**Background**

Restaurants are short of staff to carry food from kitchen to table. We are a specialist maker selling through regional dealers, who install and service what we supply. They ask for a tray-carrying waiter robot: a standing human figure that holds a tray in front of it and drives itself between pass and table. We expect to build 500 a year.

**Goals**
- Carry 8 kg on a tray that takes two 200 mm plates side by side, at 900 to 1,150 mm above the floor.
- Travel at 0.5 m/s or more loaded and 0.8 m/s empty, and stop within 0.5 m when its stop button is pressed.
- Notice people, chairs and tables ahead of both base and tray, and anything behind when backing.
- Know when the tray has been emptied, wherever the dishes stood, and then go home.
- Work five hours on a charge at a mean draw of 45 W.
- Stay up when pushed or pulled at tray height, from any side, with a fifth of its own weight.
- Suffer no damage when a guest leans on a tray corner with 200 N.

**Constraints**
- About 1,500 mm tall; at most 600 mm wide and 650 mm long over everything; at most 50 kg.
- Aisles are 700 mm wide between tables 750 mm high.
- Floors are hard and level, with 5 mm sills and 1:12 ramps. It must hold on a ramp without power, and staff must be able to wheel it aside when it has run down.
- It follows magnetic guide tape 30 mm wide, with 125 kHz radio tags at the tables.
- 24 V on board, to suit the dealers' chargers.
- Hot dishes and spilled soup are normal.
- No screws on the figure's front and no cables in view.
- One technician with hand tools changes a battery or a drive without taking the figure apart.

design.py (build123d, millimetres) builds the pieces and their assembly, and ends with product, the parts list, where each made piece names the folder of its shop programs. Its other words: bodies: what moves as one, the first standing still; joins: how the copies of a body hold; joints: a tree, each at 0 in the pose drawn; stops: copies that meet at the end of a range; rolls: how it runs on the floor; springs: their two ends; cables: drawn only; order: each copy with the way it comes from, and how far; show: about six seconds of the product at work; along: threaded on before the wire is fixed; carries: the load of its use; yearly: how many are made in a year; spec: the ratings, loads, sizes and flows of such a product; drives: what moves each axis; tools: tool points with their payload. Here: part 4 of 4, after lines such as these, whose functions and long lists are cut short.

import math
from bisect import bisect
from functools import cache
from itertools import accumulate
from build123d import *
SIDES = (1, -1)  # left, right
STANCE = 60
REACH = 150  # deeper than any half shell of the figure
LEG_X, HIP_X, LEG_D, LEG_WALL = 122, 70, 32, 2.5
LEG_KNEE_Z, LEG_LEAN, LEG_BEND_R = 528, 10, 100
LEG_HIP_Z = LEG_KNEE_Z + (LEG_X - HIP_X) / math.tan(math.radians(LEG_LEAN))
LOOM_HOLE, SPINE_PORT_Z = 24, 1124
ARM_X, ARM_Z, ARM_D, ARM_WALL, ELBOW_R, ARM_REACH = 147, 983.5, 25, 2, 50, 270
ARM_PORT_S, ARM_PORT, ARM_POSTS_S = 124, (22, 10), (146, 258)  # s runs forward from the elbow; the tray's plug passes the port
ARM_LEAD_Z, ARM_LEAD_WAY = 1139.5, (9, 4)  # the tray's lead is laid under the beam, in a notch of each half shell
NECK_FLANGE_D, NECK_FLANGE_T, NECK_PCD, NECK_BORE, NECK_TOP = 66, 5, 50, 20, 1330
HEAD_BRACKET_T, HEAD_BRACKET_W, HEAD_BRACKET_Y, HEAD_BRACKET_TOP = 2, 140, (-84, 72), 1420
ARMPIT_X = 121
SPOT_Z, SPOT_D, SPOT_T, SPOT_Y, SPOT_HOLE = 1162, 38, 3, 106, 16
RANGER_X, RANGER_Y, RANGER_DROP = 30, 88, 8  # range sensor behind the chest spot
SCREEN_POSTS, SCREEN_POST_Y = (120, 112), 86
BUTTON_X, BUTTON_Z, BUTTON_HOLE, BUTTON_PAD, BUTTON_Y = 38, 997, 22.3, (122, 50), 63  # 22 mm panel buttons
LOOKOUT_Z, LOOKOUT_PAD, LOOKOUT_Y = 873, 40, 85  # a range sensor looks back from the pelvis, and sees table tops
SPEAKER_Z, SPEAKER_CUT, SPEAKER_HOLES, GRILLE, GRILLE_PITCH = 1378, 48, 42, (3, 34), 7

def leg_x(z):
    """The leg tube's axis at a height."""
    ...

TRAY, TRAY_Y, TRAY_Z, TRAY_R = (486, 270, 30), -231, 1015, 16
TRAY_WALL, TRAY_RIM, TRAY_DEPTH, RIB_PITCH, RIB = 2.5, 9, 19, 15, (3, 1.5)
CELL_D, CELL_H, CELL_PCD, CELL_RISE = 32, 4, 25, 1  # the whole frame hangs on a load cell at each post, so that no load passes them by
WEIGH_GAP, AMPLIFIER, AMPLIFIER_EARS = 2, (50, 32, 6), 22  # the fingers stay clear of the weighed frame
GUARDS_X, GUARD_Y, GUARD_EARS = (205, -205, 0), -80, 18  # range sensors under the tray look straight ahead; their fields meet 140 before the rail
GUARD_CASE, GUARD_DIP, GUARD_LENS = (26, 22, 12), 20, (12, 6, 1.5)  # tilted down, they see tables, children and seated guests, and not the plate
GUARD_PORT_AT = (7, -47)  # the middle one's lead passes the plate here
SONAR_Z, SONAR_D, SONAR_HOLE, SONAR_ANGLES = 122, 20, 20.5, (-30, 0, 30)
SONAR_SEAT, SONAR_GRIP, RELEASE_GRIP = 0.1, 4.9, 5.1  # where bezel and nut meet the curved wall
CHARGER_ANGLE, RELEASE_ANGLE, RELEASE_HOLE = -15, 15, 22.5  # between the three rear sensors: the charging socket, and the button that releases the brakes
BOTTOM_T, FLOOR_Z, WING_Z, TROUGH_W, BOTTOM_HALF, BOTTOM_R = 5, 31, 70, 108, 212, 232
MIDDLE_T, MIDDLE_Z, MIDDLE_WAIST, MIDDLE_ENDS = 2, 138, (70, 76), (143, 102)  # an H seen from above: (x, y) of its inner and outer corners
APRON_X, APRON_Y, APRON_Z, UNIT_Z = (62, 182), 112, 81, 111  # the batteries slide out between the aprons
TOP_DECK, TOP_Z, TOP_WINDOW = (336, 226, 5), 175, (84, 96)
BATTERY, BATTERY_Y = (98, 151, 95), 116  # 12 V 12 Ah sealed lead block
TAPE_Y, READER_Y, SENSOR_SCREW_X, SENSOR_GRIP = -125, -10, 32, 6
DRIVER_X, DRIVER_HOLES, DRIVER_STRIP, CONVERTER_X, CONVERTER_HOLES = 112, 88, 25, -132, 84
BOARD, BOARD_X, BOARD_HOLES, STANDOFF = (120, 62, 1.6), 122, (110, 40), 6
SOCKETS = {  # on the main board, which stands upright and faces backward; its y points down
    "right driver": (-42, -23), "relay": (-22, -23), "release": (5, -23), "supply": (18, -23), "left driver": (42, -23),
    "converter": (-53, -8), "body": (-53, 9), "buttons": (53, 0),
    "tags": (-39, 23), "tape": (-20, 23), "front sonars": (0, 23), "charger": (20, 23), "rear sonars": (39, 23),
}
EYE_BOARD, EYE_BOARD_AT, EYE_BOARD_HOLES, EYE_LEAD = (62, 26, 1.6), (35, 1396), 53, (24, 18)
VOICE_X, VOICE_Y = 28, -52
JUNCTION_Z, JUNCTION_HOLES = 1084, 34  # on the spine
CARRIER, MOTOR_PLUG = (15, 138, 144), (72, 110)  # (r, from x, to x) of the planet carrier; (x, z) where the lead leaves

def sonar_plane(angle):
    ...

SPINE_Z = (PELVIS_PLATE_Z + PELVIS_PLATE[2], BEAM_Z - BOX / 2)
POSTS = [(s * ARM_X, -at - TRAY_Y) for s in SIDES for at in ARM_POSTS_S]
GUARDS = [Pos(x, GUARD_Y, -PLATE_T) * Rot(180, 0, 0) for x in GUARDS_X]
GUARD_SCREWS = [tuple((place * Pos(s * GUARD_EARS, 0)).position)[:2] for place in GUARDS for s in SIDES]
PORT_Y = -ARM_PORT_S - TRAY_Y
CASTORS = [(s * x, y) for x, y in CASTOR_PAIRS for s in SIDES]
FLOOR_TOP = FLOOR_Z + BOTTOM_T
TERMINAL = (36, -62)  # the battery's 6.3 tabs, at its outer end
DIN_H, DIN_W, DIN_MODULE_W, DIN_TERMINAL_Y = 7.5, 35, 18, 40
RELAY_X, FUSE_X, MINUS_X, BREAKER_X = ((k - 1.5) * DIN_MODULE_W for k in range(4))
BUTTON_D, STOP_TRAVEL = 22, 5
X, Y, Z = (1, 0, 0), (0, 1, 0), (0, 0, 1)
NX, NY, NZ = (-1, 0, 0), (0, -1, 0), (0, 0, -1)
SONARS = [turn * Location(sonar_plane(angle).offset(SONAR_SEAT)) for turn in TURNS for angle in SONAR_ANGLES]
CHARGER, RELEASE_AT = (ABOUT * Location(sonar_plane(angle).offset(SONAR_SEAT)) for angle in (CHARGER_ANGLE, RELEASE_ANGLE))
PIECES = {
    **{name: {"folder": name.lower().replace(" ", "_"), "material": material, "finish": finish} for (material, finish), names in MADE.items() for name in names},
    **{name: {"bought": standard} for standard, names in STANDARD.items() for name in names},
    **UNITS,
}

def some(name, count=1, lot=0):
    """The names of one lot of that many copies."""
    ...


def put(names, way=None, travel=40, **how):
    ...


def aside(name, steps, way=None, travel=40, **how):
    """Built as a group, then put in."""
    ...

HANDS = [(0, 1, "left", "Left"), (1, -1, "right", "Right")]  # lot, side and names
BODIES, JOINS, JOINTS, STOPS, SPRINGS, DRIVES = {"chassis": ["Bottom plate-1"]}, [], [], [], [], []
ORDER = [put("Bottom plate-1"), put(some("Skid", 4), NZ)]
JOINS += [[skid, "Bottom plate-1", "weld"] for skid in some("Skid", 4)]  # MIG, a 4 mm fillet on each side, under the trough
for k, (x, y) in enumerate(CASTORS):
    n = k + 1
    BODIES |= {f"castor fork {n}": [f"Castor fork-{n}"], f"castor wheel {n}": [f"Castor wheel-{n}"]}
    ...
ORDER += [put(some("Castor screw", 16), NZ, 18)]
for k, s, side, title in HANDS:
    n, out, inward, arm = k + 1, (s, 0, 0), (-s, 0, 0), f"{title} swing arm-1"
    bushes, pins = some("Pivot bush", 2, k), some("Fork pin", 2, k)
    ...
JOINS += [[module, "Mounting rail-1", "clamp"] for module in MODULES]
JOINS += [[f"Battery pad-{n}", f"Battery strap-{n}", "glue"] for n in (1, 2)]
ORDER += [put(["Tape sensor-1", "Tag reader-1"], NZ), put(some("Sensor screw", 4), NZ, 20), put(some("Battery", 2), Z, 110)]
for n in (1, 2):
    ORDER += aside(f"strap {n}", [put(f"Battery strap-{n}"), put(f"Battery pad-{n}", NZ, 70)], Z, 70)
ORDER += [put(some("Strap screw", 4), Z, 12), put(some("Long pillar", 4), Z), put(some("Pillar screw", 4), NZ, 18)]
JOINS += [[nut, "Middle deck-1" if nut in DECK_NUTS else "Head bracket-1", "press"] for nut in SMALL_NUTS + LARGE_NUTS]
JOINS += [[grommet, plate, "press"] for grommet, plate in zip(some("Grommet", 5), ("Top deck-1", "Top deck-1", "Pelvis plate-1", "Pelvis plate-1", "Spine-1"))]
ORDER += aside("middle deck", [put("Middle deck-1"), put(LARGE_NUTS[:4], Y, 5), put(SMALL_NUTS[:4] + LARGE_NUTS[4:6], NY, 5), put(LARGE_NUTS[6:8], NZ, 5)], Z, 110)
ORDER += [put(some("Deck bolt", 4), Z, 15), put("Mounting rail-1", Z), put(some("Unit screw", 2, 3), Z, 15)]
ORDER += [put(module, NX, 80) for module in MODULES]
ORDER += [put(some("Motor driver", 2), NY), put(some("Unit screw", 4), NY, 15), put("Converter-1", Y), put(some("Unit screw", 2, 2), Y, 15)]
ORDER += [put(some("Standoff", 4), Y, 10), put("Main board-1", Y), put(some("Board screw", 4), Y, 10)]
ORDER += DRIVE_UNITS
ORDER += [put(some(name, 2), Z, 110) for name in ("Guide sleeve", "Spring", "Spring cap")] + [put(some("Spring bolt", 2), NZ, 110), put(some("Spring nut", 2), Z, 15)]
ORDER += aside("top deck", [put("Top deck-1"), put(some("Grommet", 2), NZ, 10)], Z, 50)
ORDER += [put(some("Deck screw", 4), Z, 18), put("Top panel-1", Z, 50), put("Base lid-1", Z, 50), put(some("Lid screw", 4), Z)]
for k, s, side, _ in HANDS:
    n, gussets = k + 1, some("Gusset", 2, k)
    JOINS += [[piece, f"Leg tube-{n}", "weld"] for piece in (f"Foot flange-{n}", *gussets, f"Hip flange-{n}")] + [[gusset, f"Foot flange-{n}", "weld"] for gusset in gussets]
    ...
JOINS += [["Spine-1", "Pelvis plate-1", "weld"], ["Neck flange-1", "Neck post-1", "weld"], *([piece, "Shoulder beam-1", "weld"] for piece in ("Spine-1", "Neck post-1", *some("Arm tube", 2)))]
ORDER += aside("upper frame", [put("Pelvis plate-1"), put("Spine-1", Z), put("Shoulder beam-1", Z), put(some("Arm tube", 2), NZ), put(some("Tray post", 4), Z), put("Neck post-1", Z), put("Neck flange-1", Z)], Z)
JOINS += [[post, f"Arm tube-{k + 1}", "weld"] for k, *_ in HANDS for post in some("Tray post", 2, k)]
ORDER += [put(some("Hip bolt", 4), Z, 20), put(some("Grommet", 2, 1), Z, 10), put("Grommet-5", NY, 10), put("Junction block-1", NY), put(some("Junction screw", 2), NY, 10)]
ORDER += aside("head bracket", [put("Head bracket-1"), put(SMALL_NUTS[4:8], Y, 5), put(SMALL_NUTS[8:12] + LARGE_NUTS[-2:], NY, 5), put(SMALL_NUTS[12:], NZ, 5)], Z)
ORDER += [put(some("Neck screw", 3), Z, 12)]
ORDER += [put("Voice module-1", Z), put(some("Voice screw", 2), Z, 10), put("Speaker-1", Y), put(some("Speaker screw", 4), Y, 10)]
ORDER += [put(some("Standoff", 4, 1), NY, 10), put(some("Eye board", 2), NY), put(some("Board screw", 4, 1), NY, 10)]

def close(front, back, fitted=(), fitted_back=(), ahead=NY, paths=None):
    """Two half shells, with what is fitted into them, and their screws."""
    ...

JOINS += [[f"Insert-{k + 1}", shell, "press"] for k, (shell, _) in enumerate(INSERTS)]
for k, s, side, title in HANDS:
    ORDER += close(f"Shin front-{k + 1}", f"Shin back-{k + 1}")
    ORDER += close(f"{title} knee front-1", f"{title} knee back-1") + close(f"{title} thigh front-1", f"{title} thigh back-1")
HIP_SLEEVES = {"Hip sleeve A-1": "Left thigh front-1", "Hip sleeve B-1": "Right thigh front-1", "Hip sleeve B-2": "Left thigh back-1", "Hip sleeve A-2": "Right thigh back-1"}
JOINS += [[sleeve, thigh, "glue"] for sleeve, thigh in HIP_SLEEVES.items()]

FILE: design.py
ORDER += [*close("Pelvis front-1", "Pelvis back-1", fitted_back=[put("Pelvis sensor-1", Y), put(f"Sensor nut-{len(SONARS) + 2}", NY)]), put(list(HIP_SLEEVES)[:2], NY, 90), put(list(HIP_SLEEVES)[2:], Y, 90)]
buttons = [put(["Stop button-1", "Stop button head-1"], Y), put("Power button-1", Y), put(some("Button nut", 2), NY), put("Stop button contacts-1", NY)]
ORDER += close("Waist front-1", "Waist back-1", fitted_back=buttons)
BODIES["stop button"] = ["Stop button head-1"]
JOINTS += [{"name": "stop", "type": "slide", "on": "chassis", "moves": "stop button", "at": [BUTTON_X, STANCE + BUTTON_Y + 10, BUTTON_Z], "axis": NY, "range": [0, STOP_TRAVEL], "holds_by": ["Stop button head-1", "Stop button-1"]}]
for k, s, side, title in HANDS:
    ORDER += close(f"{title} upper arm front-1", f"{title} upper arm back-1")
JOINS += [["Chest window-1", "Chest front-1", "glue"], ["Neck sleeve-1", "Neck sleeve-2", "glue"], ["Visor-1", "Head front-1", "glue"], *([f"{title} eye lens-1", "Visor-1", "glue"] for *_, title in HANDS)]
ORDER += [put("Neck sleeve-1", NY, 80), put("Neck sleeve-2", Y, 80)]
ORDER += close("Chest front-1", "Chest back-1", [put("Chest window-1", NY), put("Range sensor-1", Y), put(some("Chest unit screw", 2), Y, 15)], [put("Screen-1", NY), put([f"Chest unit screw-{n}" for n in range(3, 7)], NY, 15)])
ORDER += close("Head front-1", "Head back-1", aside("visor", [put("Visor-1"), put(["Left eye lens-1", "Right eye lens-1"], Y)], NY))
ORDER += [put(some("Head screw", 2), Y, 70)]
OFF_ARM = [[[0, 0, up * 40], [0, -2 * REACH, 0]] for up in SIDES]
for k, s, side, title in HANDS:
    JOINS += [[f"Shoulder cap-{k + 1}", f"{title} upper arm {half}-1", "glue"] for half in ("front", "back")]
    ORDER += [put(f"Shoulder cap-{k + 1}", (s, 0, 0), 80), *close(f"Forearm top-{k + 1}", f"Forearm bottom-{k + 1}", ahead=Z, paths=OFF_ARM), *close(f"{title} palm-1", f"{title} hand back-1", ahead=Z, paths=OFF_ARM)]

# ---- Tray and base covers
JOINS += [["Tray-1", "Tray plate-1", "rests"]]
frame = [put("Tray plate-1"), put(some("Tray rail", 2), Z), put(some("Rail screw", 6), Z, 10)]
frame += [step for k, s, *_ in HANDS for step in (put(f"Tray handle-{k + 1}", (s, 0, 0)), put(some("Handle screw", 2, k), (s, 0, 0), 25))]
frame += [put([*some("Tray sensor", 4), "Tray amplifier-1"], Z), put(some("Cell screw", 12) + some("Tray unit screw", 2), Z, 10)]
frame += [put(some("Guard sensor", len(GUARDS)), NZ), put(some("Tray unit screw", 2 + len(GUARD_SCREWS))[2:], NZ, 10)]
ORDER += [*aside("tray frame", frame, Z), put(some("Post washer", 4), Z), put(some("Post screw", 4), Z), put("Tray-1", Z)]
FITTINGS = [(f"Ultrasonic sensor-{k + 1}", f"Sensor nut-{k + 1}", place) for k, place in enumerate(SONARS)] + [("Charging socket-1", f"Sensor nut-{len(SONARS) + 1}", CHARGER), ("Brake release button-1", "Button nut-3", RELEASE_AT)]
for shell, way, fittings in (("Base shell-1", NY, FITTINGS[:len(SONAR_ANGLES)]), ("Rear base shell-1", Y, FITTINGS[len(SONAR_ANGLES):])):
    steps = [put(shell)]
    for fitting, nut, place in fittings:
        out = Plane(place).z_dir
        steps += [put(fitting, out, 40), put(nut, -out, 40)]
    ORDER += aside(shell.lower(), steps, way, 260)
ORDER += [put(some("Lug screw", 4), NZ, 20)]


# ---- Cables


def cable(d, colour, corners, on="chassis", first=None):
    """A lead along straight runs. Its corners are rounded to 3.3 diameters, or to a fourth number; first: the body that holds its start."""
    points = [Vector(*corner[:3]) for corner in corners]
    ways = [(b - a).normalized() for a, b in zip(points, points[1:])]
    stations = [(points[0], ways[0])]
    for corner, point, before, after in zip(corners[1:], points[1:], ways, ways[1:]):
        back = (corner[3] if len(corner) > 3 else 3.3 * d) * math.tan(math.radians(before.get_angle(after) / 2))
        stations += [(point - before * back, before), (point + after * back, after)]
    stations.append((points[-1], ways[-1]))
    stations = [stations[0], *(b for a, b in zip(stations, stations[1:]) if (b[0] - a[0]).length > 0.5)]
    return {"d": d, "finish": f"{colour} rubber", "through": [[first if first and k < 2 else on, [round(v, 2) for v in at], [round(v, 3) for v in way]] for k, (at, way) in enumerate(stations)]}


def figure(*corners):
    return [(x, y + STANCE, *rest) for x, y, *rest in corners]


def on_tray(*corners):
    return [(x, y + STANCE + TRAY_Y, z + TRAY_Z) for x, y, z in corners]


def from_socket(name, y, *rise, shift=0):
    """Straight back from a socket of the main board to y, and then up, if a height is given."""
    x, z = BOARD_X + SOCKETS[name][0] + shift, UNIT_Z - SOCKETS[name][1]
    return [(x, APRON_Y + STANDOFF + BOARD[2], z), *((x, y, height) for height in (z, *rise))]


def to_driver(s, terminal, z):
    """Down into a driver's terminal strip."""
    return [(s * DRIVER_TERMINALS[terminal], -APRON_Y - 9, height) for height in (z, UNIT_Z + DRIVER_STRIP + 4)]


def from_rail(x, z):
    """Forward from a module on the rail."""
    return [(x, -DIN_TERMINAL_Y, z), (x, -DIN_TERMINAL_Y - 14, z)]


def from_sonar(angle, lift, reach=13, deep=20):
    """Inward from the back of a fitting in the base."""
    return [tuple(sonar_plane(angle).from_local_coords((lift, 0, SONAR_SEAT - deep - s))) for s in (0, reach)]


def to_release(k):
    """One of three wires side by side, from the main board over the rear battery to the brake release button."""
    angle, reach, deep = 180 + RELEASE_ANGLE, 9 - 2 * k, 36
    return [*from_socket("release", 146 + k, 160, shift=2 * k), (60, 192 + 2 * k, 148), from_sonar(angle, 26, reach, deep)[1], *from_sonar(angle, 2 * k, reach, deep)[::-1]]


def up_leg(s):
    return [(s * (LEG_X + LOOM_OFF), APRON_Y, LOOM_Z), *((s * (leg_x(z) + LOOM_OFF), STANCE, z) for z in (LOOM_Z, LEG_KNEE_Z, LEG_HIP_Z, SPINE_Z[0] + 11))]


POLE, POLE_TOP = (TERMINAL[0], BATTERY_Y - TERMINAL[1]), FLOOR_TOP + BATTERY[2] + 7
HIGH_Z, BUS_Z, LOOM_Z, UNDER_Z, FLOOR_LEAD_Z = TOP_Z - 4, 158, 152, MIDDLE_Z - 6, FLOOR_Z - 6  # runs between and under the decks
LANE_X, LOOM_OFF = 56, -7  # the lane between batteries and aprons; the looms lie beside the screws in the leg tubes
DRIVER_TERMINALS = {"minus": 82, "plus": 90, "bus": 110, "motor": 124}
JUNCTION_TOP, VOICE_TOP = JUNCTION_Z + 12, NECK_TOP + HEAD_BRACKET_T + 12
(_, REAR_CELL_Y), (_, FRONT_CELL_Y), AMPLIFIER_Y = *POSTS[:2], AMPLIFIER[1] / 2

# Rails
#   24 V battery: two 12 V 12 Ah blocks in series, through the 25 A breaker; 45 W on average give over 5 hours. 2.5 mm2.
#   24 V drives, 20 A peak: breaker, 20 A fuse, first pole of the motor relay, both drivers (10 A peak each). 2.5 mm2.
#   24 V logic, 2 A: breaker, the main board's 3 A fuse, the power button; the charger feeds it through a diode. 0.75 mm2.
#   24 V brakes, 0.5 A: the main board's fuse, then the relay's second pole or the release button, and a core of each driver's lead; a motor that runs on cannot feed them. 0.25 mm2.
#   12 V, 3 A: converter, back to the main board, then on each bus lead with RS-485. 5 V, 0.03 A: regulator on the main board.
#   The leads to the base shells and to the screen lie in a loop, so that they are plugged with the shell held 100 off
# Loads and inputs
#   Each motor, with its brake, Hall sensors and encoder: one hybrid lead to its driver; each driver: a lead from the main board with bus, enable and brake.
#   Stop button: one contact breaks the drivers' enable, which starts their ramp; the other breaks the relay's coil, which a capacitor holds for a second; then both drives are cut and both brakes close. Left leg loom, with the power button, which stops it the same way.
#   Brake release button: three wires from the main board, ahead of power button, stop button and relay, which it holds off. The robot stops at 22 V, and the brakes lift on 18 V, or on the charger.
#   Tape sensor, tag reader, three front and three rear ultrasonic sensors: a bus lead each from the main board. Only leads with the same pin-out share a kind of plug.
#   Screen, range sensor, pelvis sensor (plugged in before the waist is closed), tray amplifier and voice module: right leg loom to the junction block. Speaker and eye boards: the voice module.
#   Load cells and guard sensors: the tray amplifier, whose lead is laid in the left arm's shells as they are closed, and plugged in last.
#   The guard sensors watch the way ahead of the tray; the chest sensor only greets a guest, and may be hidden by a tall load.
CABLES = [
    cable(3, "red", [(POLE[0], -POLE[1], POLE_TOP), (POLE[0], -POLE[1], HIGH_Z), (BREAKER_X, -70, HIGH_Z), (BREAKER_X, -DIN_TERMINAL_Y, HIGH_Z)]),
    cable(3, "blue", [(-POLE[0], -POLE[1], POLE_TOP), (-POLE[0], -POLE[1], 152), (-LANE_X, -POLE[1], 152), (-LANE_X, -POLE[1], UNDER_Z), (-LANE_X, POLE[1], UNDER_Z), (-LANE_X, POLE[1], 152), (-POLE[0], POLE[1], 152), (-POLE[0], POLE[1], POLE_TOP)]),
    cable(3, "black", [(*POLE, POLE_TOP), (*POLE, HIGH_Z), (MINUS_X, 130, HIGH_Z), (MINUS_X, DIN_TERMINAL_Y, HIGH_Z)]),
    cable(3, "red", [(BREAKER_X, DIN_TERMINAL_Y, BUS_Z), (BREAKER_X, 52, BUS_Z), (FUSE_X, 52, BUS_Z), (FUSE_X, DIN_TERMINAL_Y, BUS_Z)]),
    cable(3, "red", [*from_rail(FUSE_X, HIGH_Z), (-47, -54, HIGH_Z), (-47, 52, HIGH_Z), (RELAY_X, 52, HIGH_Z), (RELAY_X, DIN_TERMINAL_Y, HIGH_Z)]),
    *(cable(3, colour, [*from_rail(x, z), *to_driver(s, terminal, z)]) for colour, terminal, x, heights in (("red", "plus", RELAY_X, (167, 163)), ("black", "minus", MINUS_X, (163, 159))) for s, z in zip(SIDES, heights)),
    cable(2, "red", [*from_socket("supply", 137, 163, shift=2), (BREAKER_X - 4, 56, 163), (BREAKER_X - 4, DIN_TERMINAL_Y, 163)]),
    cable(2, "black", [*from_socket("supply", 137, 163, shift=-2), (MINUS_X + 4, 60, 163), (MINUS_X + 4, DIN_TERMINAL_Y, 163)]),
    cable(3, "grey", [*from_socket("relay", 140, 167), (RELAY_X + 3, 64, 167), (RELAY_X + 3, DIN_TERMINAL_Y, 167)]),
    cable(4, "grey", [*from_socket("converter", 143, 146), (CONVERTER_X + 24, 124, 146), (CONVERTER_X + 24, 124, UNIT_Z + 22)]),
    cable(4, "black", [*from_socket("charger", 183), (104, 209, 88), (104, 162, 88), (72, 162, 88), (72, 162, SONAR_Z), *from_sonar(180 + CHARGER_ANGLE, 0, 22)[::-1]]),
    *(cable(1.6, colour, to_release(k)) for k, colour in enumerate(("brown", "black", "red"), -1)),  # back to the brakes, minus of its light, and feed
    *(cable(3, "grey", [*from_socket(f"{side} driver", 140, BUS_Z), (s * 92, 76, BUS_Z), (s * 92, -40, BUS_Z), *to_driver(s, "bus", BUS_Z)]) for _, s, side, _ in HANDS),
    *(cable(5, "orange", [(s * MOTOR_PLUG[0], 0, MOTOR_PLUG[1]), (s * 110, 0, MOTOR_PLUG[1]), (s * DRIVER_TERMINALS["motor"], -40, BUS_Z), *to_driver(s, "motor", BUS_Z)], first=f"{side} swing") for _, s, side, _ in HANDS),
    cable(3, "grey", [*from_socket("tags", 140), (LANE_X, 140, 82), (LANE_X, 37, 82), (LANE_X, 37, FLOOR_LEAD_Z), (LANE_X, 5, FLOOR_LEAD_Z), (42, 5, FLOOR_LEAD_Z)]),
    cable(3, "grey", [*from_socket("tape", 145), (LANE_X, 145, 87), (LANE_X, 90, 87), (66, 37, 87), (66, 37, FLOOR_LEAD_Z), (66, -30, FLOOR_LEAD_Z), (45, -70, FLOOR_LEAD_Z), (45, TAPE_Y + 12, FLOOR_LEAD_Z)]),
    cable(3, "grey", [*from_socket("front sonars", 151), (LANE_X, 151, 92), (LANE_X, 100, 92), (LANE_X, 50, UNDER_Z), (LANE_X, -150, UNDER_Z), (130, -150, UNDER_Z), (130, -150, 96), (90, -156, 96), *from_sonar(SONAR_ANGLES[2], 5, 46)[::-1]]),
    *(cable(3, "grey", [*from_sonar(a, lift), *from_sonar(b, lift)[::-1]]) for a, b, lift in zip(SONAR_ANGLES, SONAR_ANGLES[1:], (4, -4))),
    cable(3, "grey", [*from_socket("rear sonars", 164, 160), (134, 164, 160), (134, 164, SONAR_Z - 5), *from_sonar(180 + SONAR_ANGLES[0], -5, 26)[::-1]]),
    *(cable(3, "grey", [*from_sonar(180 + a, lift), from_sonar(180 + (a + b) / 2, 21, 16)[1], *from_sonar(180 + b, lift)[::-1]]) for a, b, lift in zip(SONAR_ANGLES, SONAR_ANGLES[1:], (6, 2))),
    cable(5.5, "yellow", [*from_socket("buttons", 148, LOOM_Z), (130, 148, LOOM_Z), *up_leg(1), *figure((50, 9, 946), (BUTTON_X + 5, 20, BUTTON_Z - 19))]),
    *(cable(2, "yellow", figure((BUTTON_X - 5, BUTTON_Y - 47, 986 + up), (BUTTON_X - 5, -28, 986 + up), (-BUTTON_X + 6, -28, 986 + up), (-BUTTON_X, BUTTON_Y - 36, BUTTON_Z - 4 + up))) for up in (0, 4, 8)),  # two for the contact, one for its light
    cable(5.5, "black", [*from_socket("body", 152, LOOM_Z), *up_leg(-1), *figure((-50, -8, 946), (-50, -10, 995), (-34, -10, 1022), (-34, -10, 1056), (-34, -30, JUNCTION_Z), (-14, -30, JUNCTION_Z))]),
    cable(4, "grey", figure((14, -28, JUNCTION_Z), (32, -28, JUNCTION_Z), (32, 54, JUNCTION_Z), (66, 54, 1180), (32, 54, 1180), (32, 54, 1130), (32, SCREEN_POST_Y - 14, 1130))),
    cable(3, "grey", figure((0, -40, JUNCTION_Z), (0, -58, JUNCTION_Z), (0, -58, SPOT_Z), (0, 10 - RANGER_Y, SPOT_Z))),
    cable(3, "grey", figure((12, -34, JUNCTION_Z - 12), (12, -34, 1060), (28, -16, 1052), (28, -16, 932), (28, 50, 932), (28, 50, 900), (0, 50, LOOKOUT_Z), (0, LOOKOUT_Y - 20, LOOKOUT_Z))),
    cable(4, "grey", figure((-4.5, -34, JUNCTION_TOP), (-4.5, -34, SPINE_PORT_Z), (-4.5, 0, SPINE_PORT_Z), (-4.5, 0, VOICE_TOP + 18), (-4.5, VOICE_Y, VOICE_TOP + 18), (-4.5, VOICE_Y, VOICE_TOP))),
    cable(3, "grey", figure(
        (8, -34, JUNCTION_TOP), (8, -34, 1110), (60, -34, ARM_LEAD_Z), (80, 0, ARM_LEAD_Z), (ARMPIT_X + 12, 0, ARM_LEAD_Z), (ARMPIT_X + 8, -12, 1110), (ARMPIT_X + 12, -18, 1050),
        (ARM_X, -24, 1012), (ARM_X + 10, -60, 999), (ARM_X + 10, -ARM_PORT_S, 998),
    ) + on_tray((ARM_X - 19, PORT_Y, 4), (12, PORT_Y, 4), (12, AMPLIFIER_Y, 4))),
    *(cable(2, "grey", on_tray((s * (ARM_X - CELL_D / 2), REAR_CELL_Y, 2), (s * 20, REAR_CELL_Y, 2), (s * 20, AMPLIFIER_Y, 2))) for s in SIDES),
    *(cable(2, "grey", on_tray((s * ARM_X, FRONT_CELL_Y - CELL_D / 2, 2), (s * ARM_X, -78, 2), (s * 20, -78, 2), (s * 20, -AMPLIFIER_Y, 2))) for s in SIDES),
    *(cable(3, "grey", on_tray((place * Pos(-s * 13, 0, 8)).position, (s * 182, GUARD_Y, -12), (s * 162, -85, 3), (s * 12, -85, 3), (s * 12, -AMPLIFIER_Y, 3))) for s, place in zip(SIDES, GUARDS)),
    cable(3, "grey", on_tray(*((GUARD_PORT_AT[0], y, z) for y, z in ((GUARD_Y + GUARD_CASE[1] / 2, -12), (-60, -12), (-40, 3), (-AMPLIFIER_Y, 3))))),
    cable(2.5, "red", figure((15, VOICE_Y + 16, VOICE_TOP - 4), (15, -18, VOICE_TOP - 4), (12, 22, SPEAKER_Z - 8), (12, HEAD_BRACKET_Y[1] - 32, SPEAKER_Z - 8))),
    *(cable(2.5, "blue", figure((s * 16, VOICE_Y, VOICE_TOP), (s * 16, VOICE_Y, VOICE_TOP + 16), (s * EYE_BOARD_AT[0], -62, EYE_BOARD_AT[1]), (s * EYE_BOARD_AT[0], HEAD_BRACKET_Y[0] - STANDOFF, EYE_BOARD_AT[1]))) for s in SIDES),
]

product = {
    "name": "Tray-carrying waiter robot",
    "yearly": 500,
    "pieces": PIECES,
    "bodies": BODIES,
    "joins": JOINS,
    "joints": JOINTS,
    "stops": STOPS,
    "springs": SPRINGS,
    "drives": DRIVES,
    "rolls": {"along": NY, "wheels": [[f"{side} drive", f"Wheel tread-{k + 1}"] for k, _, side, _ in HANDS] + [[f"castor {n}", f"Castor wheel-{n}"] for n in range(1, len(CASTORS) + 1)]},
    "tools": [{"on": "Tray-1", "at": [0, STANCE + TRAY_Y, TRAY_Z + TRAY[2] - TRAY_DEPTH], "payload_kg": 8}],
    "carries": [{"on": ["Tray-1"], "newtons": 80}],
    "cables": CABLES,
    "order": ORDER,
    "show": [
        {"light": True, "seconds": 0.4},
        {"move": {"roll": 500}, "seconds": 1.3},
        {"move": {"roll": 600, **{f"{side} suspension": 3.5 for _, _, side, _ in HANDS}}, "seconds": 0.4},
        {"move": {"roll": 1000, **{f"{side} suspension": 0 for _, _, side, _ in HANDS}}, "seconds": 1.1},
        {"move": {"roll": 930, **{f"swivel {n}": 180 for n in range(1, len(CASTORS) + 1)}}, "seconds": 0.8},
        {"move": {"roll": 0}, "seconds": 2.4},
    ],
    "spec": {"size": [None, None, 1500], "grams": 45300, "volts": 24, "watts": 45, "run_hours": 5},
}
